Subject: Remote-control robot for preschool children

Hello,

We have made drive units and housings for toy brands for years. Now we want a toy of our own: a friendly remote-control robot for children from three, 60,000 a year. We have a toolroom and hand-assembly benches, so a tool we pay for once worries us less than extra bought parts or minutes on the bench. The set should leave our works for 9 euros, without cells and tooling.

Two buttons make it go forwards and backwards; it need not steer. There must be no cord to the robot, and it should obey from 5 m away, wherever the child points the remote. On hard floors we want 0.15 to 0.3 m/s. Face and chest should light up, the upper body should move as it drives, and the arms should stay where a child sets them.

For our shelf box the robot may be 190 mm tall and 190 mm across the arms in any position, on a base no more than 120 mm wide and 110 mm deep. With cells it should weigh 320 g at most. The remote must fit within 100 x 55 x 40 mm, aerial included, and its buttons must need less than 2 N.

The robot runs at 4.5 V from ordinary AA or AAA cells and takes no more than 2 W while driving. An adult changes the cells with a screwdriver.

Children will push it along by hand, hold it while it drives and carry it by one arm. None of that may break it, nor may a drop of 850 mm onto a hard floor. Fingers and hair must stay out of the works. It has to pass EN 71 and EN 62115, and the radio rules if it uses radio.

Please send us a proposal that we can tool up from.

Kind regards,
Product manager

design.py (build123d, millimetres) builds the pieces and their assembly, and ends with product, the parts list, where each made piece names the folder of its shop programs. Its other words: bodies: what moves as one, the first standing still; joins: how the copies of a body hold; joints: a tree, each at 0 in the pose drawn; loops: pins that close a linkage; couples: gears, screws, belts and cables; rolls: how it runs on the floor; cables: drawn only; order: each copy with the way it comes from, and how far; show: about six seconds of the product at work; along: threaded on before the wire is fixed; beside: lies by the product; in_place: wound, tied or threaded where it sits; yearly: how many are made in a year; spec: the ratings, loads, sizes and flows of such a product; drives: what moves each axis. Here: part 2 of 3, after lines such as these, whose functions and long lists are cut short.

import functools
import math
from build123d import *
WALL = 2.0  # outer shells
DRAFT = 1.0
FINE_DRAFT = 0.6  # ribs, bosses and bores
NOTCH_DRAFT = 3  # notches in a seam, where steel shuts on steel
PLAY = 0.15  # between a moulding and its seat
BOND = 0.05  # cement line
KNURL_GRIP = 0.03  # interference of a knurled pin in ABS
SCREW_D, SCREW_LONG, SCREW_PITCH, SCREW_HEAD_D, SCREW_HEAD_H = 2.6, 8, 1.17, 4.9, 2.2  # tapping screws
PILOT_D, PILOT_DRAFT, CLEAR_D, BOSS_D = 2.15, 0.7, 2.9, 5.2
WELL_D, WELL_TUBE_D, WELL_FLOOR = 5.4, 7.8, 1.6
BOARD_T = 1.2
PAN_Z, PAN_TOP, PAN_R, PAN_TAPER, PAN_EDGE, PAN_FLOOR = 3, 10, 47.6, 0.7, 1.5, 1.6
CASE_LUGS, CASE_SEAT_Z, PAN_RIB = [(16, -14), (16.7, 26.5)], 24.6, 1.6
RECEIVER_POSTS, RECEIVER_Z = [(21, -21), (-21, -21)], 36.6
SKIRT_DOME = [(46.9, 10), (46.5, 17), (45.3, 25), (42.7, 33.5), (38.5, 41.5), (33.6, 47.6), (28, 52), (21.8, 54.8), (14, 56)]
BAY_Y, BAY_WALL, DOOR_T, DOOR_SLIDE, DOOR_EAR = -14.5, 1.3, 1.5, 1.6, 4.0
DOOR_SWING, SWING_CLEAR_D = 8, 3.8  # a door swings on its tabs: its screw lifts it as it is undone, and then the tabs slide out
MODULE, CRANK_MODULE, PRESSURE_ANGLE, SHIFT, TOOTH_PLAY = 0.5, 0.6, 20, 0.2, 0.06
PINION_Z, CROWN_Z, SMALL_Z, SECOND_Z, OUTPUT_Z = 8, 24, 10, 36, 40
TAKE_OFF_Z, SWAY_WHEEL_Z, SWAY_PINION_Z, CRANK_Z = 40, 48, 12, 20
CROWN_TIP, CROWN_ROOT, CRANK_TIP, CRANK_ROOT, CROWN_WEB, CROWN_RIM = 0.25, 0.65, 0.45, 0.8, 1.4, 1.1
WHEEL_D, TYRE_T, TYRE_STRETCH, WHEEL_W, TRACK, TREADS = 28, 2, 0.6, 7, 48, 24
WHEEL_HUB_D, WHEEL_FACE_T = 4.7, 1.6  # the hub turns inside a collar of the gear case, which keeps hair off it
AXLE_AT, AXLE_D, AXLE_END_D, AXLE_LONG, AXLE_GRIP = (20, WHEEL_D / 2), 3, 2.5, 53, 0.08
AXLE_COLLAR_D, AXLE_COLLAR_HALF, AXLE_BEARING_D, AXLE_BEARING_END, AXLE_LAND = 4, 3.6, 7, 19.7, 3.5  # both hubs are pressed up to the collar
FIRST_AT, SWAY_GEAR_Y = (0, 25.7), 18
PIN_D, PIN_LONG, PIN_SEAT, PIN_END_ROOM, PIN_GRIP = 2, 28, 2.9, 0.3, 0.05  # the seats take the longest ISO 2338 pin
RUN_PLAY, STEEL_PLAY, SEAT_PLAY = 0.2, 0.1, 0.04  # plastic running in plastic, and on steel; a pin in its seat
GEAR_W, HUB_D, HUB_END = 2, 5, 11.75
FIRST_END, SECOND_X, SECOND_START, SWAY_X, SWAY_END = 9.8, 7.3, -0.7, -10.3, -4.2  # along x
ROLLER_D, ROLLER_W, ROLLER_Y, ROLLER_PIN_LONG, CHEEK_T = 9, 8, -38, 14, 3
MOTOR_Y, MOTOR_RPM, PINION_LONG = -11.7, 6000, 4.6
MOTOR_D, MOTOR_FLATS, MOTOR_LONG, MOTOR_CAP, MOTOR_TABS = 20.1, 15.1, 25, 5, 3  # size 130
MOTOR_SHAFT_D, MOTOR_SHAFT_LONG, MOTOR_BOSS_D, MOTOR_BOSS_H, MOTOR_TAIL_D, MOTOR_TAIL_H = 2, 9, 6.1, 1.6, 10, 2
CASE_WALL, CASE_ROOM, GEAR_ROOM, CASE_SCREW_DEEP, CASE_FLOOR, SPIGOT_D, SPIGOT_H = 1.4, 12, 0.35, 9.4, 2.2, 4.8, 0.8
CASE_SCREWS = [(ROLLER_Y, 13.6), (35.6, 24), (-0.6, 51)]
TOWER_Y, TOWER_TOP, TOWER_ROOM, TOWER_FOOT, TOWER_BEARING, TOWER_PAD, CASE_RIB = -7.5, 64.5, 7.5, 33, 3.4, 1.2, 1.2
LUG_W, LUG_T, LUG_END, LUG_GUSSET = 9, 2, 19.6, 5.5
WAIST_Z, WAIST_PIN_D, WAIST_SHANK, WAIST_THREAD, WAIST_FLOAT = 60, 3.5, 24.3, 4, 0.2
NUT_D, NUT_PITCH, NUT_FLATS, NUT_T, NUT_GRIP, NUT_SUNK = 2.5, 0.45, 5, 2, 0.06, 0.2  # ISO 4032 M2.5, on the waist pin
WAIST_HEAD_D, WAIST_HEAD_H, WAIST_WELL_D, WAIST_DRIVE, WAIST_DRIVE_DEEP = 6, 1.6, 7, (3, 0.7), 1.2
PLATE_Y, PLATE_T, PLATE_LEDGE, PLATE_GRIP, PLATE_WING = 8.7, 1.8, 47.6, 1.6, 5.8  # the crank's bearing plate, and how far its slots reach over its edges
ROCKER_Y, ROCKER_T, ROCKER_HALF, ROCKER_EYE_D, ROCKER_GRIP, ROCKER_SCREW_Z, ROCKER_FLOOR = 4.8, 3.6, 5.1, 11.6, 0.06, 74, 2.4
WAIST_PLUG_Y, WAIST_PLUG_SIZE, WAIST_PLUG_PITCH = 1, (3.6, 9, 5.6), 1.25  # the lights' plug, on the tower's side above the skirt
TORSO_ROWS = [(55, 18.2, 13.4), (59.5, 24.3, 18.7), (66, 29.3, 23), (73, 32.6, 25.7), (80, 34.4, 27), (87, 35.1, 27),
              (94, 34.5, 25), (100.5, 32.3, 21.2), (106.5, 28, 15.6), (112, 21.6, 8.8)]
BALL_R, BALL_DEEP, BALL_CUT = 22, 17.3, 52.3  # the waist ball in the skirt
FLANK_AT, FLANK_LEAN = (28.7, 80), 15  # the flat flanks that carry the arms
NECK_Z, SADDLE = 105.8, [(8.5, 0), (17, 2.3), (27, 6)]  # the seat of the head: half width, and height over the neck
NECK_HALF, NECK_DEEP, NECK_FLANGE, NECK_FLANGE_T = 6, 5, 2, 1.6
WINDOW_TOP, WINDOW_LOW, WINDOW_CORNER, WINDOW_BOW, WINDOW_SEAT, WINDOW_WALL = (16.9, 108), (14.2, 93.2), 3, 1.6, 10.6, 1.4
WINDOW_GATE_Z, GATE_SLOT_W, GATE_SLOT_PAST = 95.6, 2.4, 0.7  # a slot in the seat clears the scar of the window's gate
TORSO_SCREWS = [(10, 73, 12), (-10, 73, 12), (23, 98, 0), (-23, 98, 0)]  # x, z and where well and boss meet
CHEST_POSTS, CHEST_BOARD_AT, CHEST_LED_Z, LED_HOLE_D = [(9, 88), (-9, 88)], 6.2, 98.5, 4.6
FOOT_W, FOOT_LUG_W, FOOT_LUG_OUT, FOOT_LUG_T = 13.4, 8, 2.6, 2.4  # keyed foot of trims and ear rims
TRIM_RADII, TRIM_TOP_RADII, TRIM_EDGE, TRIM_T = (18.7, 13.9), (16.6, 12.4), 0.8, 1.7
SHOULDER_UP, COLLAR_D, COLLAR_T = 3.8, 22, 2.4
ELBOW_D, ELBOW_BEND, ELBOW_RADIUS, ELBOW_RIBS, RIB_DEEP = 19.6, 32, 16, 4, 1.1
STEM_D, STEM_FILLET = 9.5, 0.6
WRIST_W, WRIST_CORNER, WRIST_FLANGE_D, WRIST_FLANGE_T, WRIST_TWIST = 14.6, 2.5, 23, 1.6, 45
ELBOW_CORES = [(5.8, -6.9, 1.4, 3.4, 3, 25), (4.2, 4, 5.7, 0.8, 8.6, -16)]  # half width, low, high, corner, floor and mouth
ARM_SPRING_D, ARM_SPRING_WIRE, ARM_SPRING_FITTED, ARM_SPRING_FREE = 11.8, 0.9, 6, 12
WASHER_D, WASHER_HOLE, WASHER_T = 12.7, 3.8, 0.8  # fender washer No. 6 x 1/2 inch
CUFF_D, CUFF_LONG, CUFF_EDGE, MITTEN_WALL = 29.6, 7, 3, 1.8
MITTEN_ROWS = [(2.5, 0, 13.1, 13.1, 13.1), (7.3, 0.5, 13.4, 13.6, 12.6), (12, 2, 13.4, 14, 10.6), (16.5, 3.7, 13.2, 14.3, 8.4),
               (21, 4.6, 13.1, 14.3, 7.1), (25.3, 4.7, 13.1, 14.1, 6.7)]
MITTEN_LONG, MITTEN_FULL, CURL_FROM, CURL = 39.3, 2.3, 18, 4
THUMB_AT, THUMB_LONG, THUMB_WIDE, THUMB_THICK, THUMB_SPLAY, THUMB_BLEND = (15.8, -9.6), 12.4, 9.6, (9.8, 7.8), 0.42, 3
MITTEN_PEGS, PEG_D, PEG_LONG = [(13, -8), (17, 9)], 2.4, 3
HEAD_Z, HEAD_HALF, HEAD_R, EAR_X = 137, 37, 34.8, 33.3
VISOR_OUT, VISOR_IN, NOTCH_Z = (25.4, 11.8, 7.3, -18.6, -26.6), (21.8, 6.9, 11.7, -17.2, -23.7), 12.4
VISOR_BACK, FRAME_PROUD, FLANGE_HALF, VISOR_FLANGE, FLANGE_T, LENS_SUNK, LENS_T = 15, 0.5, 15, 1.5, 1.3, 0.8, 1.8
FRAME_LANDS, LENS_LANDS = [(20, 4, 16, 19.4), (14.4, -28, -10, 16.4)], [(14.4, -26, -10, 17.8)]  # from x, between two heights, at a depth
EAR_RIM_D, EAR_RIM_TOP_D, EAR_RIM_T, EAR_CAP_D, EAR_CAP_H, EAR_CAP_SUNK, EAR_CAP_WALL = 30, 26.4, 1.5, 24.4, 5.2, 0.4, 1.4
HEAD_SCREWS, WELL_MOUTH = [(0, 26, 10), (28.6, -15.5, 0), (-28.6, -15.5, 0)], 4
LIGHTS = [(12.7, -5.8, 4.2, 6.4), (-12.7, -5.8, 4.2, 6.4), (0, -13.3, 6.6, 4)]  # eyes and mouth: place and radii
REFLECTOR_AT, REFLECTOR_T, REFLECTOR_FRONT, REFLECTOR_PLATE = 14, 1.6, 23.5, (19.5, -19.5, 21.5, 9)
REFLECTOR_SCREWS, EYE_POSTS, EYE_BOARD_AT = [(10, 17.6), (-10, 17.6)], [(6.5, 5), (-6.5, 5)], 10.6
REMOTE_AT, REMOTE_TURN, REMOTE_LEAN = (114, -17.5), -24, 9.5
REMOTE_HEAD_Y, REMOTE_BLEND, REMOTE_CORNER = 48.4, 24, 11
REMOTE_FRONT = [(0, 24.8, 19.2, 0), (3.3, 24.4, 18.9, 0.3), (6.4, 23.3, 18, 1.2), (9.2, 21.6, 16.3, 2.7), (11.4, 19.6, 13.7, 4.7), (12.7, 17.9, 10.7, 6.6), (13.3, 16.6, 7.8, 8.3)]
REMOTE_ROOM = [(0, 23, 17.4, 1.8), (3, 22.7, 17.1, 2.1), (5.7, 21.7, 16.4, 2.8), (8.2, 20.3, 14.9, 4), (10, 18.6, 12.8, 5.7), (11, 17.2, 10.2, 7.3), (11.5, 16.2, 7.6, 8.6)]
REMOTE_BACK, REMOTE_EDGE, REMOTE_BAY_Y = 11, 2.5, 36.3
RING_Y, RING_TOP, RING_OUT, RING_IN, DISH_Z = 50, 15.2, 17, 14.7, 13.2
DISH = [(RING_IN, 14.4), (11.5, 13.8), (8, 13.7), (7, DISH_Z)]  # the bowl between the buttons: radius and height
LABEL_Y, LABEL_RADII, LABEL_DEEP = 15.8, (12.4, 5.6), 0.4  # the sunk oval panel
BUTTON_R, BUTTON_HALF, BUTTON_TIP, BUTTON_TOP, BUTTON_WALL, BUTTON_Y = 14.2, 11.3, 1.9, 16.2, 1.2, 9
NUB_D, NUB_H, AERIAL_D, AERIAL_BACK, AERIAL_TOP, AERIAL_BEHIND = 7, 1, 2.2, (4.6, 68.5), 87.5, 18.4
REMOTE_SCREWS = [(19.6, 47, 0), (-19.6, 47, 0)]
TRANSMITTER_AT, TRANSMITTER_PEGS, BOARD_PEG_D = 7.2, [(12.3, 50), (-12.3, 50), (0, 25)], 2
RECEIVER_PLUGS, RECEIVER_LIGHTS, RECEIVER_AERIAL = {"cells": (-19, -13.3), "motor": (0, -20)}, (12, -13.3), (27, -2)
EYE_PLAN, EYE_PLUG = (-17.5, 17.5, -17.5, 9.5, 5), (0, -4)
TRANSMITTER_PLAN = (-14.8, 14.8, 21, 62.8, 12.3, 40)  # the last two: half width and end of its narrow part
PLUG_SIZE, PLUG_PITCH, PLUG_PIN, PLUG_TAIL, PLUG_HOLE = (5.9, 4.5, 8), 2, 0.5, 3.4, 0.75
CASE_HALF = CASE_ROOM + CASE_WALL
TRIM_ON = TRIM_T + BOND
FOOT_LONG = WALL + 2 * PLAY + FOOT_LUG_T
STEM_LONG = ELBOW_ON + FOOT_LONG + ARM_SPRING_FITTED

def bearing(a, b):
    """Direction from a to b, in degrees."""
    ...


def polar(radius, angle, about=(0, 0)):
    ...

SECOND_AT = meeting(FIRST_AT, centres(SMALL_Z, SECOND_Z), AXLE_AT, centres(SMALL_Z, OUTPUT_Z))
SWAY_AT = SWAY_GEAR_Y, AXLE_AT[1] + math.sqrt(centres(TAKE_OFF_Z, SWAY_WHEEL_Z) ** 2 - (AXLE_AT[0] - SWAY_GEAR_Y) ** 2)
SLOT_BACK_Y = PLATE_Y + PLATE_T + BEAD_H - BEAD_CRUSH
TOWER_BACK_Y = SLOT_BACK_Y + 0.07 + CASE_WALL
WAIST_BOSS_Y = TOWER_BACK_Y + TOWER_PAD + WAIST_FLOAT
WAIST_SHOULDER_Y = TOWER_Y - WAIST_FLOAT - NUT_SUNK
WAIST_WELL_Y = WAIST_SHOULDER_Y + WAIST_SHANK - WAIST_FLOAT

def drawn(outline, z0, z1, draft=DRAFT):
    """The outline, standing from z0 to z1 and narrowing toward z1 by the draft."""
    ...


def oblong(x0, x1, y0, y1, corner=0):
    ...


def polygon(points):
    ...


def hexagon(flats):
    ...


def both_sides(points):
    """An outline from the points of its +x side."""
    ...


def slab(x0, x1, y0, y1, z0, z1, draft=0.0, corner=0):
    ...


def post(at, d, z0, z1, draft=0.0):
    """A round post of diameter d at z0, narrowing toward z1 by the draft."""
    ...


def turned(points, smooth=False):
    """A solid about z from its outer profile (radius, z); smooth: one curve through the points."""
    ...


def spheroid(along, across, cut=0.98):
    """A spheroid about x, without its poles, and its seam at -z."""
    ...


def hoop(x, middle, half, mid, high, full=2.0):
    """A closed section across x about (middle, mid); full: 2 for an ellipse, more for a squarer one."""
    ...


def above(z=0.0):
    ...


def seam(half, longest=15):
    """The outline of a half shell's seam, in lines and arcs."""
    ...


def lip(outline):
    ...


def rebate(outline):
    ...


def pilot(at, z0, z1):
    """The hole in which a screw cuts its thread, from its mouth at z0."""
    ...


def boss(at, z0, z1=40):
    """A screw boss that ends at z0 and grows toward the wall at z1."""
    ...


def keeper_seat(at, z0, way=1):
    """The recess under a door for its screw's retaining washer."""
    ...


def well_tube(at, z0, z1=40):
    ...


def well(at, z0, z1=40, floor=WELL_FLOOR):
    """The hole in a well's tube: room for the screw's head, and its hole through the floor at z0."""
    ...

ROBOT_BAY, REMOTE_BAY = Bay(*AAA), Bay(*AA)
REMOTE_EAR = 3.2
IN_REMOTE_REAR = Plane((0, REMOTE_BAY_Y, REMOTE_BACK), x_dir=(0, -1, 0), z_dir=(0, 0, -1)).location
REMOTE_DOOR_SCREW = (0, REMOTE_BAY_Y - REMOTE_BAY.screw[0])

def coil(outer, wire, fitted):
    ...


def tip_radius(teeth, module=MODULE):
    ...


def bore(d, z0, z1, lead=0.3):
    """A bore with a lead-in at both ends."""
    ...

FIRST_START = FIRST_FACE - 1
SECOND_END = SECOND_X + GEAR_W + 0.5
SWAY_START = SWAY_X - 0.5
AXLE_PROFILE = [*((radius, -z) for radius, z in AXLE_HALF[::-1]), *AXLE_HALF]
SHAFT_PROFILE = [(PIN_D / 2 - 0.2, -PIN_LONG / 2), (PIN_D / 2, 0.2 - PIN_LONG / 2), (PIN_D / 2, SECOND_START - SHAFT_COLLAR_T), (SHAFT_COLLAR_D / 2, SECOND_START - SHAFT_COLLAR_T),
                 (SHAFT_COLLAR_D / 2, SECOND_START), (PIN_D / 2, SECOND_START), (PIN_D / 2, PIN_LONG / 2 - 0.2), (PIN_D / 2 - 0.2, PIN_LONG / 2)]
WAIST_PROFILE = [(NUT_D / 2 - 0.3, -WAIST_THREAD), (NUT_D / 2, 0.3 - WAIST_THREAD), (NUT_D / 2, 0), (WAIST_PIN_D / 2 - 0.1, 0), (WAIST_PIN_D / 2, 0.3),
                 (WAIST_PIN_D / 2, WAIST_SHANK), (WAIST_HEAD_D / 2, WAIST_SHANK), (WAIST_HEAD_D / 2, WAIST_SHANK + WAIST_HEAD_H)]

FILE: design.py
WAIST_CROSS = [(sx * x / 2, sy * y / 2) for sx, sy, turn in ((1, 1, 1), (-1, 1, -1), (-1, -1, 1), (1, -1, -1))
               for x, y in [WAIST_DRIVE, WAIST_DRIVE[1:] * 2, WAIST_DRIVE[::-1]][::turn]]


def make_axle():
    with BuildPart() as axle:
        add(turned(AXLE_PROFILE))
    return axle.part


def make_second_shaft():
    with BuildPart() as spindle:
        add(turned(SHAFT_PROFILE))
    return spindle.part


def make_waist_pin():
    """Its shoulder is tightened on a nut in the torso's front, so its head can't pinch the tower; the nut can't pass the tower's bore."""
    top = WAIST_SHANK + WAIST_HEAD_H
    with BuildPart() as pin:
        add(turned(WAIST_PROFILE))
        add(drawn(polygon(WAIST_CROSS), top - WAIST_DRIVE_DEEP, top, 0), mode=Mode.SUBTRACT)
    return pin.part


WHEEL_HUB_END = AXLE_BEARING_END + 0.4 - TRACK / 2
WHEEL_BORE_END = (AXLE_LONG - TRACK) / 2
WHEEL_FACE = WHEEL_W / 2 - WHEEL_FACE_T  # the inner side of the closed outer face
HUB_COLLAR_END = TRACK / 2 + WHEEL_FACE - 0.4


def make_wheel():
    """Its z points outward from the middle of the tread. It is pressed on until the axle bottoms in it."""
    rim, side, web = WHEEL_D - 2 * TYRE_T, WHEEL_W / 2, 0.8
    with BuildPart() as wheel:
        for way in (1, -1):
            add([post((0, 0), rim, 0, way * side, DRAFT), post((0, 0), rim + 1.4, 0, way * web, 5)])  # a bead keeps the tyre on
        add(post((0, 0), rim - 2.6, WHEEL_FACE, -side, -DRAFT), mode=Mode.SUBTRACT)  # hollow from inside only
        add([post((0, 0), HUB_D + 0.8, side - 0.5, side + 0.2, DRAFT), post((0, 0), WHEEL_HUB_D, side - 0.5, WHEEL_HUB_END, FINE_DRAFT)])
        add(bore(AXLE_END_D - KNURL_GRIP, WHEEL_HUB_END, side) - above(WHEEL_BORE_END), mode=Mode.SUBTRACT)
    return wheel.part


def make_tyre():
    rim = WHEEL_D - 2 * TYRE_T - TYRE_STRETCH
    with BuildPart() as tyre:
        Cylinder(WHEEL_D / 2, WHEEL_W)
        fillet(tyre.edges().filter_by(GeomType.CIRCLE), 0.7)
        with PolarLocations(WHEEL_D / 2, TREADS, start_angle=180 / TREADS):
            Cylinder(0.4, WHEEL_W, mode=Mode.SUBTRACT)
        Cylinder(rim / 2, WHEEL_W, mode=Mode.SUBTRACT)
        Cylinder(rim / 2 + 0.7, 1.7, mode=Mode.SUBTRACT)
    return tyre.part


def make_roller():
    with BuildPart() as roller:
        for way in (1, -1):
            add(post((0, 0), ROLLER_D, 0, way * (ROLLER_W / 2 - 0.3), DRAFT))
            add(post((0, 0), HUB_D, 0, way * ROLLER_W / 2))
        add(bore(PIN_D + RUN_PLAY, -ROLLER_W / 2, ROLLER_W / 2), mode=Mode.SUBTRACT)
    return roller.part


# ---------------------------------------------------------------- gear case: x of a half is y of the robot, and y is its z


def belted(circles):
    """The outline round circles (centre, radius) that are listed counter-clockwise."""
    ways = [bearing(a, b) - math.degrees(math.acos((ra - rb) / math.dist(a, b))) for (a, ra), (b, rb) in zip(circles, circles[1:] + circles[:1])]
    with BuildSketch() as outline:
        with BuildLine():
            for k, (at, radius) in enumerate(circles):
                start, sweep_angle, (next_at, next_radius) = ways[k - 1], (ways[k] - ways[k - 1]) % 360, circles[(k + 1) % len(circles)]
                CenterArc(at, radius, start, sweep_angle)
                Line(polar(radius, ways[k], at), polar(next_radius, ways[k], next_at))
        make_face()
    return outline.sketch


def case_body(wall, draft=FINE_DRAFT):
    """The room for gears, motor and rocker, grown by the wall."""
    gap, z = GEAR_ROOM + wall, FIRST_AT[1]
    axle, sway, second = [(at, tip_radius(teeth) + gap) for at, teeth in ((AXLE_AT, OUTPUT_Z), (SWAY_AT, SWAY_WHEEL_Z), (SECOND_AT, SECOND_Z))]
    first, half = (FIRST_AT, MODULE * CROWN_Z / 2 + CROWN_RIM + gap), MOTOR_FLATS / 2 + PLAY + wall
    with BuildSketch() as gears:
        add(belted([axle, sway, second]))
        add(belted([first, sway]))
    with BuildPart() as tower:
        add(slab(TOWER_Y + CASE_WALL - wall, TOWER_BACK_Y - CASE_WALL + wall, TOWER_FOOT - 1, TOWER_TOP - CASE_WALL + wall, 0, TOWER_ROOM + wall, draft, wall))
        if wall:  # its corners clear the swaying waist ball
            chamfer(tower.faces().sort_by(Axis.Z)[-1].edges(), 0.7 * wall)
    with BuildPart() as body:
        add(drawn(gears.sketch, 0, CASE_ROOM + wall, draft))
        add(slab(MOTOR_Y - MOTOR_LONG - PLAY - wall, FIRST_AT[0], z - half, z + half, 0, MOTOR_D / 2 + 0.1 + wall, draft, wall))
        add(tower.part)
    return body.part


def along_robot(z, d, y0, y1):
    """A round seat in the seam."""
    return Solid.make_cylinder(d / 2, y1 - y0, Plane((y0, z, 0), x_dir=(0, 0, -1), z_dir=(1, 0, 0)))


ROLLER_AT = (ROLLER_Y, ROLLER_D / 2)
CHEEK_FROM = ROLLER_W / 2 + 0.25
CHEEK_TO = CHEEK_FROM + CHEEK_T
# Gear pins, and where the bosses of the left and of the right half end
GEAR_PINS = [(FIRST_AT, FIRST_END + 0.05, 0.35 - FIRST_START), (SECOND_AT, SECOND_END + 0.2, -SWAY_X + 0.4), (SWAY_AT, SWAY_END + 0.2, 0.2 - SWAY_START)]


def fork_plan():
    """A cheek of the roller's fork."""
    return belted([(ROLLER_AT, 2.6), (CASE_SCREWS[0], WELL_TUBE_D / 2 - 0.4)])


def case_notches():
    """Openings in the seam for the waist pin, the motor's tail and terminals, the rocker, and the pins of the receiver's motor plug."""
    back, z, plug = MOTOR_Y - MOTOR_LONG, FIRST_AT[1], RECEIVER_PLUGS["motor"][1]
    return [along_robot(WAIST_Z, WAIST_PIN_D + STEEL_PLAY, TOWER_Y - 1, WAIST_BOSS_Y + 1),
            slab(back - 3, back + 1, z - MOTOR_TAIL_D / 2 - PLAY, z + MOTOR_TAIL_D / 2 + PLAY, 0, MOTOR_D / 2 - 2, 3),
            slab(ROCKER_Y - 0.45, PLATE_Y + 0.2, TOWER_TOP - 2, TOWER_TOP + 1, 0, ROCKER_HALF + 0.9, 3),
            slab(plug - 1.8, plug + 1.8, z + MOTOR_FLATS / 2 - 1, RECEIVER_Z, 0, PLUG_PITCH + 0.8, 3)]


def slot_rib(y, low, high, wall):
    """A side of the bearing plate's slot, standing on a wall, with a lead-in at its crest."""
    crest = wall - PLATE_GRIP
    return slab(y, y + CASE_RIB, low, high, crest + 0.4, wall + 0.5).fuse(slab(y, y + CASE_RIB, low, high, crest + 0.4, crest, 35))


def lug(y):
    """A foot of the case, between two gussets."""
    top = CASE_SEAT_Z + LUG_T
    with BuildPart() as foot:
        add(slab(y - LUG_W / 2, y + LUG_W / 2, CASE_SEAT_Z - 0.07, top + 0.07, MOTOR_D / 2, LUG_END, FINE_DRAFT))
        for middle in (y - LUG_W / 2 + 0.8, y + LUG_W / 2 - 0.8):
            for out, high, half in ((MOTOR_D / 2, LUG_GUSSET, CASE_RIB / 2 + 0.05), (LUG_END, 0.3, CASE_RIB / 2 - 0.05)):
                with BuildSketch(Plane.XY.offset(out)):
                    add(oblong(middle - half, middle + half, top - 1, top + high))
            loft(ruled=True)
    return foot.part


def plug_cradle():
    """Two jaws on the tower's left side, for the socket of the lights' plug."""
    (deep, long, wide), wall = WAIST_PLUG_SIZE, TOWER_ROOM + CASE_WALL
    front = WAIST_PLUG_Y - long / 2
    return [slab(front, front + long - 2.5, WAIST_Z + side * wide / 2, WAIST_Z + side * (wide / 2 + CASE_RIB), wall - 1, wall + deep, FINE_DRAFT) for side in (1, -1)]


def case_half(left):
    z, pin_end, slot_mouth = FIRST_AT[1], PIN_LONG / 2 + PIN_END_ROOM, TOWER_ROOM - PLATE_GRIP
    with BuildPart() as half:
        add(case_body(CASE_WALL))
        add(drawn(fork_plan(), CHEEK_FROM, CHEEK_TO, DRAFT))
        add(post(ROLLER_AT, HUB_D - 0.2, CHEEK_TO, ROLLER_PIN_LONG / 2 + PIN_END_ROOM + 1.2, DRAFT))
        add(slab(ROLLER_Y - 1, ROLLER_Y + 4, CASE_SCREWS[0][1] + 2, z - MOTOR_FLATS / 2, 0, CHEEK_TO - 0.3, FINE_DRAFT))
        add([lug(y) for _, y in CASE_LUGS])
        add(post(AXLE_AT, AXLE_BEARING_D, CASE_ROOM, HUB_COLLAR_END, FINE_DRAFT))  # it reaches out into the wheel, as a collar over the hub
        add([post(at, HUB_D, CASE_ROOM, pin_end + 1.2, DRAFT) for at, _, _ in GEAR_PINS])
        add(slab(TOWER_BACK_Y - 1, TOWER_BACK_Y + TOWER_PAD, WAIST_Z - 4.4, TOWER_TOP - 0.1, 0, 4.4, FINE_DRAFT))  # the waist pin's rear bearing
        add(case_body(0), mode=Mode.SUBTRACT)
        # Wall before the motor, the waist pin's front bearing, and the tower's rib before the rocker
        add(slab(MOTOR_Y + 0.05, MOTOR_Y + CASE_WALL, z - MOTOR_FLATS / 2 - 1, z + MOTOR_FLATS / 2 + 1, 0, MOTOR_D / 2 + 0.5, -0.5))
        add(slab(TOWER_Y + 0.5, TOWER_Y + TOWER_BEARING, WAIST_Z - 3.5, TOWER_TOP - 0.5, 0, TOWER_ROOM + 0.5, -0.5))
        add(slab(ROCKER_Y - 0.35 - CASE_WALL, ROCKER_Y - 0.35, WAIST_Z - 5, TOWER_TOP - 0.5, 0, TOWER_ROOM + 0.5, -0.5))
        # The bearing plate's slot and ledge; the sway gear leaves room for the wing's slot on the left only
        add(slot_rib(PLATE_Y - CASE_RIB, PLATE_LEDGE - 1, TOWER_TOP - 0.5, TOWER_ROOM))
        add(slab(PLATE_Y - CASE_RIB, TOWER_BACK_Y - 0.5, PLATE_LEDGE - 0.05 - CASE_RIB, PLATE_LEDGE - 0.05, slot_mouth, TOWER_ROOM + 0.5))
        if left:
            add([slot_rib(y, SWAY_AT[1] - PLATE_WING / 2, SWAY_AT[1] + PLATE_WING / 2, CASE_ROOM) for y in (PLATE_Y - CASE_RIB, SLOT_BACK_Y)])
            add(plug_cradle())
        for at, left_end, right_end in GEAR_PINS:
            end = left_end if left else right_end
            seat, d = max(end, PIN_LONG / 2 - PIN_SEAT), PIN_D + (STEEL_PLAY if at == SECOND_AT else SEAT_PLAY)
            add(post(at, HUB_D - 0.4, end, CASE_ROOM + 0.3, -PILOT_DRAFT))
            add(Pos(*at) * bore(d, seat, pin_end + 1, 0.2) - above(pin_end), mode=Mode.SUBTRACT)
            if seat > end:
                add(post(at, d + 0.4, seat, end, -PILOT_DRAFT), mode=Mode.SUBTRACT)
            if left:  # funnels find the pins as this half comes down
                add(post(at, d + 1.6, end, end + 0.7, 45), mode=Mode.SUBTRACT)
        for at in CASE_SCREWS:
            add(post(at, WELL_TUBE_D, 0, CASE_SCREW_DEEP, FINE_DRAFT))
            if left:
                add([well(at, 0, CASE_HALF, CASE_FLOOR), post(at, SPIGOT_D + 0.1, 0, SPIGOT_H + 0.1)], mode=Mode.SUBTRACT)
            else:
                add(post(at, SPIGOT_D, 0, -SPIGOT_H, 3))
                add(pilot(at, -SPIGOT_H, CASE_SCREW_DEEP), mode=Mode.SUBTRACT)
        land = AXLE_BEARING_END - AXLE_LAND
        add([Pos(*AXLE_AT) * bore(AXLE_D + STEEL_PLAY, land, AXLE_BEARING_END), post(AXLE_AT, AXLE_D + STEEL_PLAY + 0.6, land, CASE_ROOM - 1, -PILOT_DRAFT)], mode=Mode.SUBTRACT)
        add(post(AXLE_AT, WHEEL_HUB_D + 2 * PLAY, AXLE_BEARING_END, HUB_COLLAR_END + 1, -FINE_DRAFT), mode=Mode.SUBTRACT)  # room for the wheel's hub
        add(Pos(*ROLLER_AT) * bore(PIN_D + SEAT_PLAY, CHEEK_FROM, ROLLER_PIN_LONG) - above(ROLLER_PIN_LONG / 2 + PIN_END_ROOM), mode=Mode.SUBTRACT)
        add(along_robot(z, MOTOR_BOSS_D + 0.1, MOTOR_Y - 1, MOTOR_Y + 2), mode=Mode.SUBTRACT)
        add(case_notches(), mode=Mode.SUBTRACT)
        for x, y in CASE_LUGS:
            add(Plane((y, CASE_SEAT_Z - 1, 0), x_dir=(0, 0, 1), z_dir=(0, 1, 0)) * slab(x - CLEAR_D / 2, LUG_END + 3, -CLEAR_D / 2, CLEAR_D / 2, 0, LUG_T + 2, corner=CLEAR_D / 2 - 0.05), mode=Mode.SUBTRACT)
        if not left:
            mirror(about=Plane.XY, mode=Mode.REPLACE)
    return half.part


def make_gear_case_left():
    return case_half(True)


def make_gear_case_right():
    return case_half(False)


# ---------------------------------------------------------------- torso: y of a half is the height over the floor

RIM = 0.8  # the widest line of a half lies this far behind its seam, which gives the rim its draft


def waist_ball(grow=0.0):
    return spheroid(BALL_DEEP + grow, BALL_R + grow, 0.995).rotate(Axis.X, 180).rotate(Axis.Y, 90).rotate(Axis.Z, -90)


def ball_cut(past=0.0, top=HEAD_Z):
    return slab(-50, 50, BALL_CUT - past, top, 0, 30, 3)


def flank(side, out=0.0, up=0.0):
    """A place on the torso's flank, in a half's coordinates: z points out of it, x up along the seam."""
    normal = Vector(side * math.cos(math.radians(FLANK_LEAN)), -math.sin(math.radians(FLANK_LEAN)), 0)
    rising = Vector(side * math.sin(math.radians(FLANK_LEAN)), math.cos(math.radians(FLANK_LEAN)), 0)
    return Plane(Vector(side * FLANK_AT[0], FLANK_AT[1], 0) + normal * out + rising * up, x_dir=rising, z_dir=normal)


def saddle(lift):
    """The line along which head and torso meet, raised by lift."""
    return [(x, NECK_Z + z + lift * (1.05 if z else 1)) for x, z in SADDLE]


@functools.cache
def torso_body(inset=0.0):
    """One half of the torso as a solid, this far inside its outer face."""
    sections = []
    for k, (z, half, deep) in enumerate(TORSO_ROWS):
        a, b = TORSO_ROWS[max(k - 1, 0)], TORSO_ROWS[min(k + 1, len(TORSO_ROWS) - 1)]
        wide, high = (inset * math.hypot(1, (b[i] - a[i]) / (b[0] - a[0])) for i in (1, 2))
        sections.append(hoop(z, 0, half - wide, -RIM, deep + RIM - high))
    low, top = flank(1, -inset, -40).origin, flank(1, -inset, 40).origin
    with BuildPart() as body:
        add(Solid.make_loft(sections).rotate(Axis.Z, 90))
        add(drawn(both_sides([(low.X, low.Y), (top.X, top.Y), *saddle(-PLAY - inset)[::-1]]), 0, 40, FINE_DRAFT), mode=Mode.INTERSECT)
        add((Pos(0, WAIST_Z) * waist_ball(-inset)) & ball_cut(inset, WAIST_Z + 4))
    return body.part.solid()


def window_plan(grow=0.0):
    (top_x, top), (low_x, low) = WINDOW_TOP, WINDOW_LOW
    with BuildSketch() as plan:
        with BuildLine():
            Polyline((low_x + grow, low - grow), (top_x + grow, top + 4), (-top_x - grow, top + 4), (-low_x - grow, low - grow))
            ThreePointArc((-low_x - grow, low - grow), (0, low + WINDOW_BOW - grow), (low_x + grow, low - grow))
        make_face()
        fillet(plan.vertices().group_by(Axis.Y)[0], WINDOW_CORNER + grow)
    return plan.sketch


def window_pocket(grow=0.0):
    """It widens toward the front outside the shell, and its wall's inner face narrows toward the seam."""
    return drawn(window_plan(grow + 0.3), 30, WINDOW_SEAT - grow, DRAFT)


def foot_seat(plane, wall):
    """The notch in a seam for the keyed foot of a trim or an ear rim."""
    along = Plane(plane.origin, x_dir=plane.x_dir, z_dir=(0, 0, 1))
    return along * slab(-FOOT_W / 2 - 0.4, FOOT_W / 2 + 0.4, -wall - 1, wall + 1, -2, FOOT_W / 2 + PLAY, NOTCH_DRAFT)


def torso_half(room, *ribs):
    """What both halves share: the shell with its neck, hollowed by the room, and any ribs added to it."""
    top = NECK_Z + WALL + 2 * PLAY
    with BuildPart() as half:
        add(torso_body())
        add(slab(-NECK_HALF, NECK_HALF, NECK_Z - 1, top + 0.5, 0, NECK_DEEP, NOTCH_DRAFT))
        add(slab(-NECK_HALF - NECK_FLANGE, NECK_HALF + NECK_FLANGE, top, top + NECK_FLANGE_T, 0, NECK_DEEP + NECK_FLANGE, FINE_DRAFT))
        add(room, mode=Mode.SUBTRACT)
        add(list(ribs))
    return half.part


def torso_openings():
    neck = slab(-NECK_HALF + WALL, NECK_HALF - WALL, NECK_Z - 4, NECK_Z + 6, -2, NECK_DEEP - WALL, NOTCH_DRAFT)
    return [neck, *(foot_seat(flank(side, 0, SHOULDER_UP), WALL) for side in (1, -1))]


def waist_boss(d, z0):
    return post((0, WAIST_Z), d, z0, 30, -DRAFT)


def make_torso_front():
    face, seat = WAIST_FLOAT - TOWER_Y, NUT_T - WAIST_SHOULDER_Y
    nut_pocket = Pos(0, WAIST_Z) * drawn(hexagon(NUT_FLATS - NUT_GRIP), face, seat, 0)
    with BuildPart() as room:
        add(torso_body(WALL))
        add([boss((x, z), meet) for x, z, meet in TORSO_SCREWS], mode=Mode.SUBTRACT)
        add([boss(at, CHEST_BOARD_AT + BOARD_T) for at in CHEST_POSTS], mode=Mode.SUBTRACT)
        add(waist_boss(NUT_FLATS + 3, face).cut(nut_pocket, post((0, WAIST_Z), NUT_FLATS - 0.4, seat, 31, FINE_DRAFT)), mode=Mode.SUBTRACT)
        add(drawn(window_plan(WINDOW_WALL + 0.5), 30, WINDOW_SEAT - WINDOW_WALL, DRAFT), mode=Mode.SUBTRACT)
    with BuildPart() as front:
        add(torso_half(room.part))
        add(rebate(seam(torso_body())) & slab(-50, 50, SKIRT_DOME[-1][1] + 4, NECK_Z - WALL - 1, -2, 5), mode=Mode.SUBTRACT)
        add(torso_openings(), mode=Mode.SUBTRACT)
        add([window_pocket(), post((0, CHEST_LED_Z), LED_HOLE_D, WINDOW_SEAT - 2, WINDOW_SEAT + 1)], mode=Mode.SUBTRACT)
        add(slab(-GATE_SLOT_W / 2, GATE_SLOT_W / 2, WINDOW_GATE_Z - GATE_SLOT_PAST, CHEST_LED_Z, WINDOW_SEAT - 2, WINDOW_SEAT), mode=Mode.SUBTRACT)
    return front.part


def make_torso_rear():
    with BuildPart() as room:
        add(torso_body(WALL))
        add([well_tube((x, z), -meet) for x, z, meet in TORSO_SCREWS], mode=Mode.SUBTRACT)
        add([post((x, z), WELL_TUBE_D + 1.6, ROCKER_Y + ROCKER_T, 30, -DRAFT) for x, z, meet in TORSO_SCREWS if meet], mode=Mode.SUBTRACT)  # the rocker's seats
        add(boss((0, ROCKER_SCREW_Z), ROCKER_Y + ROCKER_T), mode=Mode.SUBTRACT)
        add(waist_boss(WAIST_WELL_D + 2.6, WAIST_BOSS_Y), mode=Mode.SUBTRACT)
    with BuildPart() as rear:
        add(torso_half(room.part, *(well_tube((x, z), -meet, 0) for x, z, meet in TORSO_SCREWS if meet)))
        add(lip(seam(torso_body())) & slab(-50, 50, SKIRT_DOME[-1][1] + 4.3, NECK_Z - WALL - 1.3, -2, 5))
        add(torso_openings(), mode=Mode.SUBTRACT)
        add([*(well((x, z), -meet) for x, z, meet in TORSO_SCREWS), waist_boss(WAIST_WELL_D, WAIST_WELL_Y)], mode=Mode.SUBTRACT)
        add(Pos(0, WAIST_Z) * bore(WAIST_PIN_D + STEEL_PLAY, WAIST_BOSS_Y, WAIST_WELL_Y, 0.2), mode=Mode.SUBTRACT)
    return rear.part


def make_chest_window():
    with BuildPart() as window:
        add(torso_body())
        add(drawn(window_plan(-BOND), WINDOW_SEAT + BOND, 30, FINE_DRAFT), mode=Mode.INTERSECT)
        add(torso_body(WINDOW_WALL) & drawn(window_plan(-WINDOW_WALL), WINDOW_SEAT, 30, FINE_DRAFT), mode=Mode.SUBTRACT)
    return window.part


# ---------------------------------------------------------------- shoulders, ears and arms: z points outward, x along the seam


def lug_plan(side, grow=0.0):
    return oblong(side * (FOOT_W / 2 - 0.15), side * (FOOT_W / 2 + FOOT_LUG_OUT + grow), -FOOT_LUG_W / 2 - grow, FOOT_LUG_W / 2 + grow)


def keyed_foot(plate, top):
    """Gives a plate the square foot whose lugs are caught behind the shell's seam; windows over the lugs free the mould."""
    with BuildPart() as piece:
        add(plate)
        add(slab(-FOOT_W / 2, FOOT_W / 2, -FOOT_W / 2, FOOT_W / 2, 0.5, -FOOT_LONG, DRAFT, 1.5))
        for side in (1, -1):
            add(drawn(lug_plan(side), -FOOT_LONG, FOOT_LUG_T - FOOT_LONG, 0))
            add(drawn(lug_plan(side, 0.35), top, FOOT_LUG_T - FOOT_LONG, DRAFT), mode=Mode.SUBTRACT)
        add(bore(STEM_D + 0.25, -FOOT_LONG, top), mode=Mode.SUBTRACT)
    return piece.part


def make_shoulder_trim():
    with BuildPart() as plate:
        for z, radii, shift in ((BOND, TRIM_RADII, -SHOULDER_UP), (TRIM_EDGE, [r - 0.2 for r in TRIM_RADII], -SHOULDER_UP), (TRIM_ON, TRIM_TOP_RADII, 1 - SHOULDER_UP)):
            with BuildSketch(Plane.XY.offset(z)):
                with Locations((shift, 0)):
                    Ellipse(*radii)
        loft(ruled=True)
    return keyed_foot(plate.part, TRIM_ON)


def make_shoulder_collar():
    with BuildPart() as collar:
        add(post((0, 0), COLLAR_D, 0, COLLAR_T))
        fillet(collar.edges().filter_by(GeomType.CIRCLE).sort_by(Axis.Z)[-1], 0.9)
        add([slab(side * (FOOT_W / 2 + 0.6), side * (FOOT_W / 2 + FOOT_LUG_OUT + PLAY), -FOOT_LUG_W / 2 - PLAY, FOOT_LUG_W / 2 + PLAY, 0, 0.2 - TRIM_T, 3) for side in (1, -1)])  # keys in the trim's windows
        add([bore(STEM_D + 0.25, 0, COLLAR_T), post((0, 0), STEM_D + 0.25 + 2 * STEM_FILLET, COLLAR_T, COLLAR_T - 2 * STEM_FILLET, 45)], mode=Mode.SUBTRACT)
    return collar.part


def make_ear_rim():
    with BuildPart() as plate:
        add(turned([(EAR_RIM_D / 2, BOND), (EAR_RIM_D / 2 - 0.1, 0.9), (EAR_RIM_TOP_D / 2, EAR_RIM_T)]))
        add(post((0, 0), EAR_CAP_D + 2 * BOND, EAR_RIM_T - EAR_CAP_SUNK, EAR_RIM_T), mode=Mode.SUBTRACT)
    return keyed_foot(plate.part, EAR_RIM_T - EAR_CAP_SUNK)


def make_ear_cap():
    rim, foot = EAR_CAP_D / 2, EAR_CAP_SUNK + 0.3
    with BuildPart() as cap:
        with BuildSketch(Plane.XZ):
            with BuildLine():
                Polyline((rim, foot), (rim, 0), (rim - 2, 0))
                TangentArc((0, EAR_CAP_H), (rim, foot), tangent=(1, 0))
                TangentArc((0, EAR_CAP_H - EAR_CAP_WALL), (rim - 2, 0), tangent=(1, 0))
                Line((0, EAR_CAP_H), (0, EAR_CAP_H - EAR_CAP_WALL))
            make_face()
        revolve(axis=Axis.Z)
    return cap.part


def bent(angle):
    """The place on the elbow's centre line after this much of its bend; x runs along the arm."""
    return Pos(0, 0, -ELBOW_RADIUS) * Rot(0, angle, 0) * Pos(0, 0, ELBOW_RADIUS)


ALONG_X = Plane.YZ.location
WRIST_LONG = MITTEN_WALL + 0.4


def elbow_cores():
    """The hollows that side cores draw along the shoulder's axis: one from the wrist, and one over the stem from the root."""
    return [ALONG_X * slab(-half, half, low, high, floor, far, -DRAFT, corner) for half, low, high, corner, floor, far in ELBOW_CORES]


def make_ribbed_elbow():
    """Its x is the shoulder's axis, and it bends toward -z."""
    steps, half = 6 * ELBOW_RIBS, WRIST_W / 2
    rings = [bent(ELBOW_BEND * k / steps) * ALONG_X * Wire.make_circle(ELBOW_D / 2 - RIB_DEEP * math.cos(math.pi * k / 6) ** 4) for k in range(steps + 1)]
    square = [(half, half - WRIST_CORNER), (half - WRIST_CORNER, half - 0.06), (0, half), (WRIST_CORNER - half, half - 0.06), (-half, half - WRIST_CORNER)]
    wrist, root = bent(ELBOW_BEND) * ALONG_X, (STEM_D + 0.1) / 2
    with BuildPart() as stem:
        with BuildSketch(Plane.XZ) as profile:
            Polygon((0, 0.5), (0, -STEM_LONG), (root - STEM_LONG * math.tan(math.radians(PILOT_DRAFT)), -STEM_LONG), (root, 0), (root + 1, 0), (root + 1, 0.5), align=None)
            fillet(profile.vertices().sort_by_distance((root, 0, 0))[0], STEM_FILLET)
        revolve(axis=Axis.Z)
    with BuildPart() as elbow:
        add(Solid.make_loft(rings))
        add(wrist * drawn(polygon([*square, *((-x, -y) for x, y in square)]), 0, WRIST_LONG, 0))
        add(wrist * turned([(half - 0.5, WRIST_LONG - 0.2), (WRIST_FLANGE_D / 2, WRIST_LONG + 0.1), (WRIST_FLANGE_D / 2, WRIST_LONG + WRIST_FLANGE_T)]))
        add(ALONG_X * stem.part)
        add(ALONG_X * post((0, 0), WASHER_HOLE - 0.1, -STEM_LONG, 0.3 - STEM_LONG - WASHER_T))  # centres the washer
        add([*elbow_cores(), ALONG_X * pilot((0, 0), -STEM_LONG - WASHER_T / 2 - 0.1, 2 * WALL)], mode=Mode.SUBTRACT)
    return elbow.part


def make_shoulder_spring():
    return coil(ARM_SPRING_D, ARM_SPRING_WIRE, ARM_SPRING_FITTED)


def curl(x):
    """How far the mitten's seam has sunk toward the palm."""
    return -CURL * (max(x - CURL_FROM, 0) / (MITTEN_LONG - CURL_FROM)) ** 2


def past_seam(side, shift=0.0):
    """All that lies on a half's own side of the curled seam; side is 1 for the back and -1 for the palm."""
    end, far = MITTEN_LONG + 2, 100
    with BuildPart() as room:
        with BuildSketch(Plane.XZ):
            with BuildLine():
                Bezier((CURL_FROM, shift), ((CURL_FROM + end) / 2, shift), (end, side * curl(end) + shift))
                Polyline((end, side * curl(end) + shift), (far, side * curl(end) + shift), (far, far), (-far, far), (-far, shift), (CURL_FROM, shift))
            make_face()
        extrude(amount=far, both=True)
    return room.part

@functools.cache
def mitten_body(side, inset=0.0):
    """Hand, thumb and cuff as one solid, with the back (1) or the palm (-1) toward +z. The thumb is at -y."""
    def section(x, middle, half, high, full):
        return hoop(x, middle, half, side * curl(x) - RIM, high + RIM, full)

    rows = [(x, middle, half - inset, (back if side > 0 else palm) - inset * 1.1) for x, middle, half, back, palm in MITTEN_ROWS]
    x, middle, half, high = rows[-1]
    for angle in (18, 35, 50, 63, 74, 83):
        full = math.cos(math.radians(angle)) ** (2 / MITTEN_FULL) if angle < 50 else math.cos(math.radians(angle)) ** 0.85
        rows.append((x + (MITTEN_LONG - inset - x) * math.sin(math.radians(angle)), middle, half * full, high * full))
    thumb = []
    for angle in (-70, -50, -30, -10, 10, 30, 48, 62, 74, 83):
        along, full = (THUMB_LONG - inset) * math.sin(math.radians(angle)), math.cos(math.radians(angle))
        thumb.append(section(THUMB_AT[0] + along, THUMB_AT[1] - THUMB_SPLAY * along, (THUMB_WIDE - inset * 1.1) * full, (THUMB_THICK[side < 0] - inset) * full, 2))
    cuff = ALONG_X * turned([(CUFF_D / 2 - inset - r, z) for r, z in ((3.2, -1), (0.9, 0.9), (0, CUFF_EDGE + 0.2), (0.6, CUFF_LONG - 1.2), (2.6, CUFF_LONG + 1.4))], smooth=True).rotate(Axis.Z, 180)
    with BuildPart() as body:
        add(Solid.make_loft([section(*row, MITTEN_FULL if row[0] > CUFF_LONG + 1 else 2) for row in rows]))
        add(Solid.make_loft(thumb))
        fillet(body.edges(Select.NEW), THUMB_BLEND)
        add(cuff & slab(inset, CUFF_LONG + 2 - 2 * inset, -20, 20, -3, 20, FINE_DRAFT))
        add(past_seam(side), mode=Mode.INTERSECT)
    return body.part.solid()


def wrist_seat():
    reach = (WRIST_W / 2 + 0.1) * math.sqrt(2)
    return ALONG_X * drawn(polygon([(reach, 0), (0, reach), (-reach, 0), (0, -reach)]), -1, MITTEN_WALL + 1, 0)


def mitten_half(side, mirrored):
    with BuildPart() as room:
        add(mitten_body(side, MITTEN_WALL))
        for at in MITTEN_PEGS:
            add(post(at, PEG_D + 2.2, 0, 20, -DRAFT).cut(post(at, PEG_D + 0.1, 0, 20, PILOT_DRAFT)) if side > 0 else post(at, PEG_D + 0.4, 0, 20, -DRAFT), mode=Mode.SUBTRACT)
    with BuildPart() as half:
        add(mitten_body(side))
        add(room.part, mode=Mode.SUBTRACT)
        add(wrist_seat(), mode=Mode.SUBTRACT)
        if side < 0:
            add([post(at, PEG_D, 0, -PEG_LONG, 2) for at in MITTEN_PEGS])
        if mirrored:
            mirror(about=Plane.XZ, mode=Mode.REPLACE)
    return half.part


def make_left_mitten_back():
    return mitten_half(1, False)


def make_left_mitten_palm():
    return mitten_half(-1, True)


def make_right_mitten_back():
    return mitten_half(1, True)


def make_right_mitten_palm():
    return mitten_half(-1, False)


# ---------------------------------------------------------------- head, about its centre


@functools.cache
def skull(grow=0.0):
    return spheroid(HEAD_HALF + grow, HEAD_R + grow)


@functools.cache
def head_body(inset=0.0):
    seat = [(x, z - HEAD_Z) for x, z in saddle(inset)]
    return (skull(-inset) & drawn(both_sides([*seat, (EAR_X - inset, seat[-1][1]), (EAR_X - inset, HEAD_R + 5)]), 0, HEAD_R + 5, FINE_DRAFT)).solid()


def visor_plan(sizes, grow=0.0):
    half, brow, notch, corner, chin = sizes
    half, brow, notch, corner, chin = half + grow, brow + grow, notch - grow, corner - grow, chin - grow
    edge = math.sqrt(notch**2 - (NOTCH_Z - brow) ** 2)
    with BuildSketch() as plan:
        with BuildLine():
            Polyline((half, corner), (half, brow), (edge, brow))
            ThreePointArc((edge, brow), (0, NOTCH_Z - notch), (-edge, brow))
            Polyline((-edge, brow), (-half, brow), (-half, corner))
            ThreePointArc((-half, corner), (0, chin), (half, corner))
        make_face()
        fillet([v for v in plan.vertices() if abs(v.X) < half - 1], 2.2 + grow / 2)
        fillet([v for v in plan.vertices() if abs(v.X) > half - 0.01], 1.4 + grow / 2)
    return plan.sketch


def visor_prism(sizes, grow=0.0, deeper=0.0):
    """It has its sizes where it passes the face."""
    return drawn(visor_plan(sizes, grow + 0.12), VISOR_BACK - deeper, HEAD_R + 3, FINE_DRAFT)


def visor_flange(sizes):
    """The flanges behind brow and chin."""
    return visor_prism(sizes, VISOR_FLANGE) & slab(-FLANGE_HALF, FLANGE_HALF, -HEAD_R, HEAD_R, VISOR_BACK, HEAD_R, 3)


def visor_opening(grow=BOND):
    return visor_prism(VISOR_OUT, grow + 0.06, 6)


def head_openings():
    neck = slab(-NECK_HALF - 0.2, NECK_HALF + 0.2, -HEAD_R - 1, NECK_Z - HEAD_Z + WALL + 0.7, -2, NECK_DEEP + PLAY, NOTCH_DRAFT)
    return [neck, *(foot_seat(Plane((side * EAR_X, 0, 0), x_dir=(0, 1, 0), z_dir=(side, 0, 0)), WALL) for side in (1, -1))]


def make_head_front():
    with BuildPart() as room:
        add(head_body(WALL))
        add([boss((x, y), meet) for x, y, meet in HEAD_SCREWS], mode=Mode.SUBTRACT)
        add([boss(at, REFLECTOR_AT + REFLECTOR_T) for at in REFLECTOR_SCREWS], mode=Mode.SUBTRACT)
    with BuildPart() as front:
        add(head_body())
        add(room.part, mode=Mode.SUBTRACT)
        add(rebate(seam(head_body())) - head_boss_room(0), mode=Mode.SUBTRACT)
        add([visor_opening(), *head_openings()], mode=Mode.SUBTRACT)
    return front.part


def head_boss_room(grow):
    """The lip is left out beside the lower screws."""
    return [post((x, y), WELL_TUBE_D + 3 + grow, -3, 3) for x, y, meet in HEAD_SCREWS if not meet]


def head_well_mouths(grow=0.0):
    """The lower wells open outward where their wall would end in a feather edge."""
    half = WELL_D / 2 - 0.4 + grow
    return [Pos(x, y) * Rot(0, 0, bearing((0, 0), (x, y))) * slab(0, WELL_D, -half, half, WELL_MOUTH - grow, HEAD_R, -DRAFT) for x, y, meet in HEAD_SCREWS if not meet]


def make_head_rear():
    with BuildPart() as room:
        add(head_body(WALL))
        add([well_tube((x, y), -meet) for x, y, meet in HEAD_SCREWS], mode=Mode.SUBTRACT)
    with BuildPart() as rear:
        add(head_body())
        add(room.part, mode=Mode.SUBTRACT)
        add([well_tube((x, y), -meet, 0) for x, y, meet in HEAD_SCREWS if meet])
        add(lip(seam(head_body())) - head_boss_room(0.6))
        add(head_openings(), mode=Mode.SUBTRACT)
        add([well((x, y), -meet) for x, y, meet in HEAD_SCREWS], mode=Mode.SUBTRACT)
        add(head_well_mouths(), mode=Mode.SUBTRACT)
    return rear.part


FRAME_BACK = WALL + BOND + FLANGE_T


def corner_lands(lands):
    """Flats that blunt the rear corners of frame and lens, where the curve would end in a feather edge."""
    return [slab(side * x, side * EAR_X, low, high, z, 0, -5) for x, low, high, z in lands for side in (1, -1)]


def make_visor_frame():
    with BuildPart() as frame:
        add(skull(FRAME_PROUD) & visor_prism(VISOR_OUT))
        add(skull(-WALL - BOND) & visor_flange(VISOR_OUT))
        add([skull(-FRAME_BACK), visor_prism(VISOR_IN), *corner_lands(FRAME_LANDS)], mode=Mode.SUBTRACT)
        add(visor_bevel(), mode=Mode.SUBTRACT)
    return frame.part


def visor_bevel():
    """The frame's face slopes down to the lens."""
    def on_skull(sizes, grow, proud):
        a, r = HEAD_HALF + proud, HEAD_R + proud
        lift = lambda p: Vector(p.X, p.Y, r * math.sqrt(1 - (p.X / a) ** 2 - (p.Y / r) ** 2))
        return Wire([Edge.make_spline([lift(edge @ (k / 6)) for k in range(7)], parameters=list(range(7))) for edge in visor_plan(sizes, grow).wire().order_edges()])

    low, high = on_skull(VISOR_IN, -0.4, -LENS_SUNK), on_skull(VISOR_OUT, -0.5, FRAME_PROUD + 0.3)
    flat = lambda wire, z: Wire([Edge.make_spline([(p.X, p.Y, z) for p in (edge @ (k / 6) for k in range(7))], parameters=list(range(7))) for edge in wire.order_edges()])
    return Solid.make_loft([flat(low, VISOR_BACK), low, high, flat(high, HEAD_R + 3)], ruled=True)


def make_visor_lens():
    with BuildPart() as lens:
        add(skull(-LENS_SUNK) & visor_prism(VISOR_IN, -BOND))
        add(skull(-FRAME_BACK - BOND) & visor_flange(VISOR_IN))
        add([skull(-FRAME_BACK - BOND - FLANGE_T), *corner_lands(LENS_LANDS)], mode=Mode.SUBTRACT)
        add(skull(-LENS_SUNK - LENS_T) & visor_prism(VISOR_IN, -VISOR_FLANGE), mode=Mode.SUBTRACT)
    return lens.part


def funnel(light, z0, z1, start, grow):
    x, y, a, b = light
    with BuildPart() as cone:
        for z, radii in ((z0, start), (z1, (a + grow, b + grow))):
            with BuildSketch(Plane.XY.offset(z)):
                with Locations((x, y)):
                    Ellipse(*radii)
        loft(ruled=True)
    return cone.part


def make_eye_reflector():
    half, low, top, corner = REFLECTOR_PLATE
    face = REFLECTOR_AT + REFLECTOR_T
    with BuildPart() as reflector:
        add(slab(-half, half, low, top, REFLECTOR_AT, face, corner=corner))
        for x, y, a, b in LIGHTS:
            add(funnel((x, y, a, b), face, REFLECTOR_FRONT, (a + 1.2, b + 1.2), 1))
            add([funnel((x, y, a, b), face, REFLECTOR_FRONT, (a - 0.5, b - 0.5), 0), post((x, y), LED_HOLE_D, REFLECTOR_AT, face)], mode=Mode.SUBTRACT)
        for at in EYE_POSTS:
            add([post(at, BOSS_D, REFLECTOR_AT, EYE_BOARD_AT + BOARD_T), post(at, BOSS_D, face, EYE_BOARD_AT + SCREW_LONG + 0.5)])
            add(pilot(at, EYE_BOARD_AT + BOARD_T, REFLECTOR_FRONT), mode=Mode.SUBTRACT)
        add([post(at, CLEAR_D, REFLECTOR_AT, face) for at in REFLECTOR_SCREWS], mode=Mode.SUBTRACT)
        add(Pos(*EYE_PLUG) * slab(-PLUG_PITCH, PLUG_PITCH, -1.2, 1.2, REFLECTOR_AT, REFLECTOR_AT + 0.6, corner=0.8), mode=Mode.SUBTRACT)  # room for the plug's pins
    return reflector.part


# ---------------------------------------------------------------- remote: y of a half runs up from its foot


def remote_contour(z, head, grip, foot, corner=REMOTE_CORNER):
    """The outline at z: a round head that blends into the grip."""
    waist = REMOTE_HEAD_Y - math.sqrt((head + REMOTE_BLEND) ** 2 - (grip + REMOTE_BLEND) ** 2)
    hollow = (grip + REMOTE_BLEND, waist)
    way, corner = bearing(hollow, (0, REMOTE_HEAD_Y)), corner - (REMOTE_FRONT[0][2] - grip) * 0.55
    side = [[(grip - corner, foot), polar(corner, -45, (grip - corner, foot + corner)), (grip, foot + corner)], [(grip, foot + corner), (grip, waist)],
            [(grip, waist), polar(REMOTE_BLEND, (180 + way) / 2, hollow), polar(REMOTE_BLEND, way, hollow)]]
    x, y = side[-1][-1]
    runs = [[(corner - grip, foot), (grip - corner, foot)], *side, [(x, y), (0, REMOTE_HEAD_Y + head), (-x, y)], *([(-u, v) for u, v in run[::-1]] for run in side[::-1])]
    return Wire([(Edge.make_line if len(run) == 2 else Edge.make_three_point_arc)(*((*p, z) for p in run)) for run in runs])


@functools.cache
def remote_front_body(inside=0.0):
    """inside: 0 for the outer face, 1 for the room."""
    return Solid.make_loft([remote_contour(*(u + inside * (v - u) for u, v in zip(a, b)), REMOTE_CORNER - inside * 0.9) for a, b in zip(REMOTE_FRONT, REMOTE_ROOM)])


@functools.cache
def remote_rear_body(inset=0.0):
    """Its foot slopes, so that the remote stands leaning back."""
    _, head, grip, _ = REMOTE_FRONT[0]
    deep = REMOTE_BACK - min(inset, PAN_FLOOR)
    lean, rise = (deep * math.tan(math.radians(a)) for a in (DRAFT, REMOTE_LEAN))
    corner = REMOTE_CORNER - inset / 2
    with BuildPart() as body:
        add(Solid.make_loft([remote_contour(0, head - inset, grip - inset, inset, corner), remote_contour(deep, head - inset - lean, grip - inset - lean, inset + rise, corner)], ruled=True))
        fillet(body.faces().sort_by(Axis.Z)[-1].edges(), REMOTE_EDGE - inset)
    return body.part.solid()


REMOTE_TOP = REMOTE_HEAD_Y + REMOTE_FRONT[0][1]
REMOTE_CEILING = REMOTE_ROOM[-1][0]
TACT_AT = TRANSMITTER_AT + BOARD_T
UPRIGHT = Plane((0, 0, 0), x_dir=(0, 0, -1), z_dir=(0, 1, 0))


def aerial_nub():
    return (UPRIGHT * post((0, 0), NUB_D, REMOTE_TOP - 1, REMOTE_TOP + NUB_H, 25)) & above()


def aerial_hole():
    return UPRIGHT * post((0, 0), AERIAL_D + 0.1, REMOTE_TOP - 3, REMOTE_TOP + 3)


def button_plan(grow=0.0):
    """About the ring's centre: its outer edge follows the ring, and its tip points to the other button."""
    corner = math.sqrt(BUTTON_R**2 - BUTTON_HALF**2)
    with BuildSketch() as plan:
        with BuildLine():
            ThreePointArc((BUTTON_HALF, corner), (0, BUTTON_R), (-BUTTON_HALF, corner))
            for side in (1, -1):
                ThreePointArc((side * BUTTON_HALF, corner), (side * BUTTON_HALF / 2, (corner + BUTTON_TIP) / 2 - 0.7), (0, BUTTON_TIP))
        make_face()
        fillet(plan.vertices().sort_by(Axis.Y)[0], 5)
        fillet([v for v in plan.vertices() if abs(v.X) > BUTTON_HALF - 1], 1.5)
        if grow:
            offset(amount=grow)
    return plan.sketch


BUTTON_PLACES = [Pos(0, RING_Y), Pos(0, RING_Y) * Rot(0, 0, 180)]


def label_panel():
    with BuildPart() as recess:
        with BuildSketch(Plane.XY.offset(REMOTE_FRONT[3][0])):
            with Locations((0, LABEL_Y)):
                Ellipse(*LABEL_RADII)
        extrude(amount=RING_TOP)
        add(Pos(0, 0, -LABEL_DEEP) * remote_front_body(), mode=Mode.SUBTRACT)
    return recess.part


def make_remote_front():
    face, peg = REMOTE_FRONT[-1][0], BOARD_PEG_D / 2
    with BuildPart() as ring:
        with BuildSketch(Plane.XZ) as profile:
            Polygon((0, face - 2.2), (RING_OUT + 0.4, face - 2.2), (RING_OUT - 0.6, RING_TOP), (RING_IN + 0.2, RING_TOP), *DISH, (0, DISH_Z), align=None)
            fillet(profile.vertices().group_by(Axis.Y)[-1], 0.7)
        revolve(axis=Axis.Z)
    with BuildPart() as room:
        add(remote_front_body(1))
        add([boss((x, y), meet) for x, y, meet in REMOTE_SCREWS], mode=Mode.SUBTRACT)
        add(boss(REMOTE_DOOR_SCREW, 2 * DOOR_T - REMOTE_BACK), mode=Mode.SUBTRACT)
        add([post(at, BOARD_PEG_D + 1.8, TACT_AT, face, -DRAFT) for at in TRANSMITTER_PEGS], mode=Mode.SUBTRACT)
    with BuildPart() as front:
        add([remote_front_body(), Pos(0, RING_Y) * ring.part, aerial_nub()])
        add(room.part, mode=Mode.SUBTRACT)
        add(boss(REMOTE_DOOR_SCREW, 2 * DOOR_T - REMOTE_BACK, 0))
        add([Pos(*at) * turned([(peg - 0.2, TRANSMITTER_AT - 0.4), (peg, TRANSMITTER_AT), (peg, TACT_AT)]) for at in TRANSMITTER_PEGS])
        add(rebate(remote_contour(*REMOTE_FRONT[0])) - remote_boss_room(0), mode=Mode.SUBTRACT)
        add([place * drawn(button_plan(0.25), REMOTE_CEILING - 1, RING_TOP + 1, 0) for place in BUTTON_PLACES], mode=Mode.SUBTRACT)
        add([label_panel(), aerial_hole()], mode=Mode.SUBTRACT)
    return front.part


def remote_boss_room(grow):
    """The lip is left out beside the screws and the aerial."""
    return [post(at, WELL_TUBE_D + 2 + grow, -3, 3) for at in (*(s[:2] for s in REMOTE_SCREWS), REMOTE_DOOR_SCREW, (0, REMOTE_TOP))]


def make_remote_rear():
    bay = REMOTE_BAY
    with BuildPart() as room:
        add(remote_rear_body(WALL))
        add([well_tube((x, y), -meet) for x, y, meet in REMOTE_SCREWS], mode=Mode.SUBTRACT)
        add(IN_REMOTE_REAR * bay.curb(REMOTE_EAR), mode=Mode.SUBTRACT)
    with BuildPart() as rear:
        add([remote_rear_body(), aerial_nub()])
        add(room.part, mode=Mode.SUBTRACT)
        add(IN_REMOTE_REAR * (bay.housing() & above(DOOR_T)))
        add([slab(x - 0.6, x + 0.6, TRANSMITTER_PLAN[2] + 8, TRANSMITTER_PLAN[3], REMOTE_BACK - bay.top + 0.5, -TRANSMITTER_AT) for x in (-5, 5)])
        add(lip(remote_contour(*REMOTE_FRONT[0])) - remote_boss_room(0.6))
        add(IN_REMOTE_REAR * bay.room(REMOTE_EAR), mode=Mode.SUBTRACT)
        add([well((x, y), -meet) for x, y, meet in REMOTE_SCREWS], mode=Mode.SUBTRACT)
        add([post(REMOTE_DOOR_SCREW, SWING_CLEAR_D, 0, REMOTE_BACK), post(REMOTE_DOOR_SCREW, BOSS_D + 0.6, REMOTE_BACK - 2 * DOOR_T, -REMOTE_BACK, -FINE_DRAFT)], mode=Mode.SUBTRACT)
        add(keeper_seat(REMOTE_DOOR_SCREW, REMOTE_BACK - DOOR_T, -1), mode=Mode.SUBTRACT)
        add([aerial_hole(), post((-AERIAL_BACK[0], AERIAL_BACK[1]), AERIAL_D + 0.1, 0, REMOTE_BACK)], mode=Mode.SUBTRACT)
    return rear.part


def make_remote_door():
    with BuildPart() as door:
        add(REMOTE_BAY.door(REMOTE_EAR))
        add(post(REMOTE_BAY.screw, SCREW_HEAD_D, 0, DOOR_T, 45), mode=Mode.SUBTRACT)
    return door.part
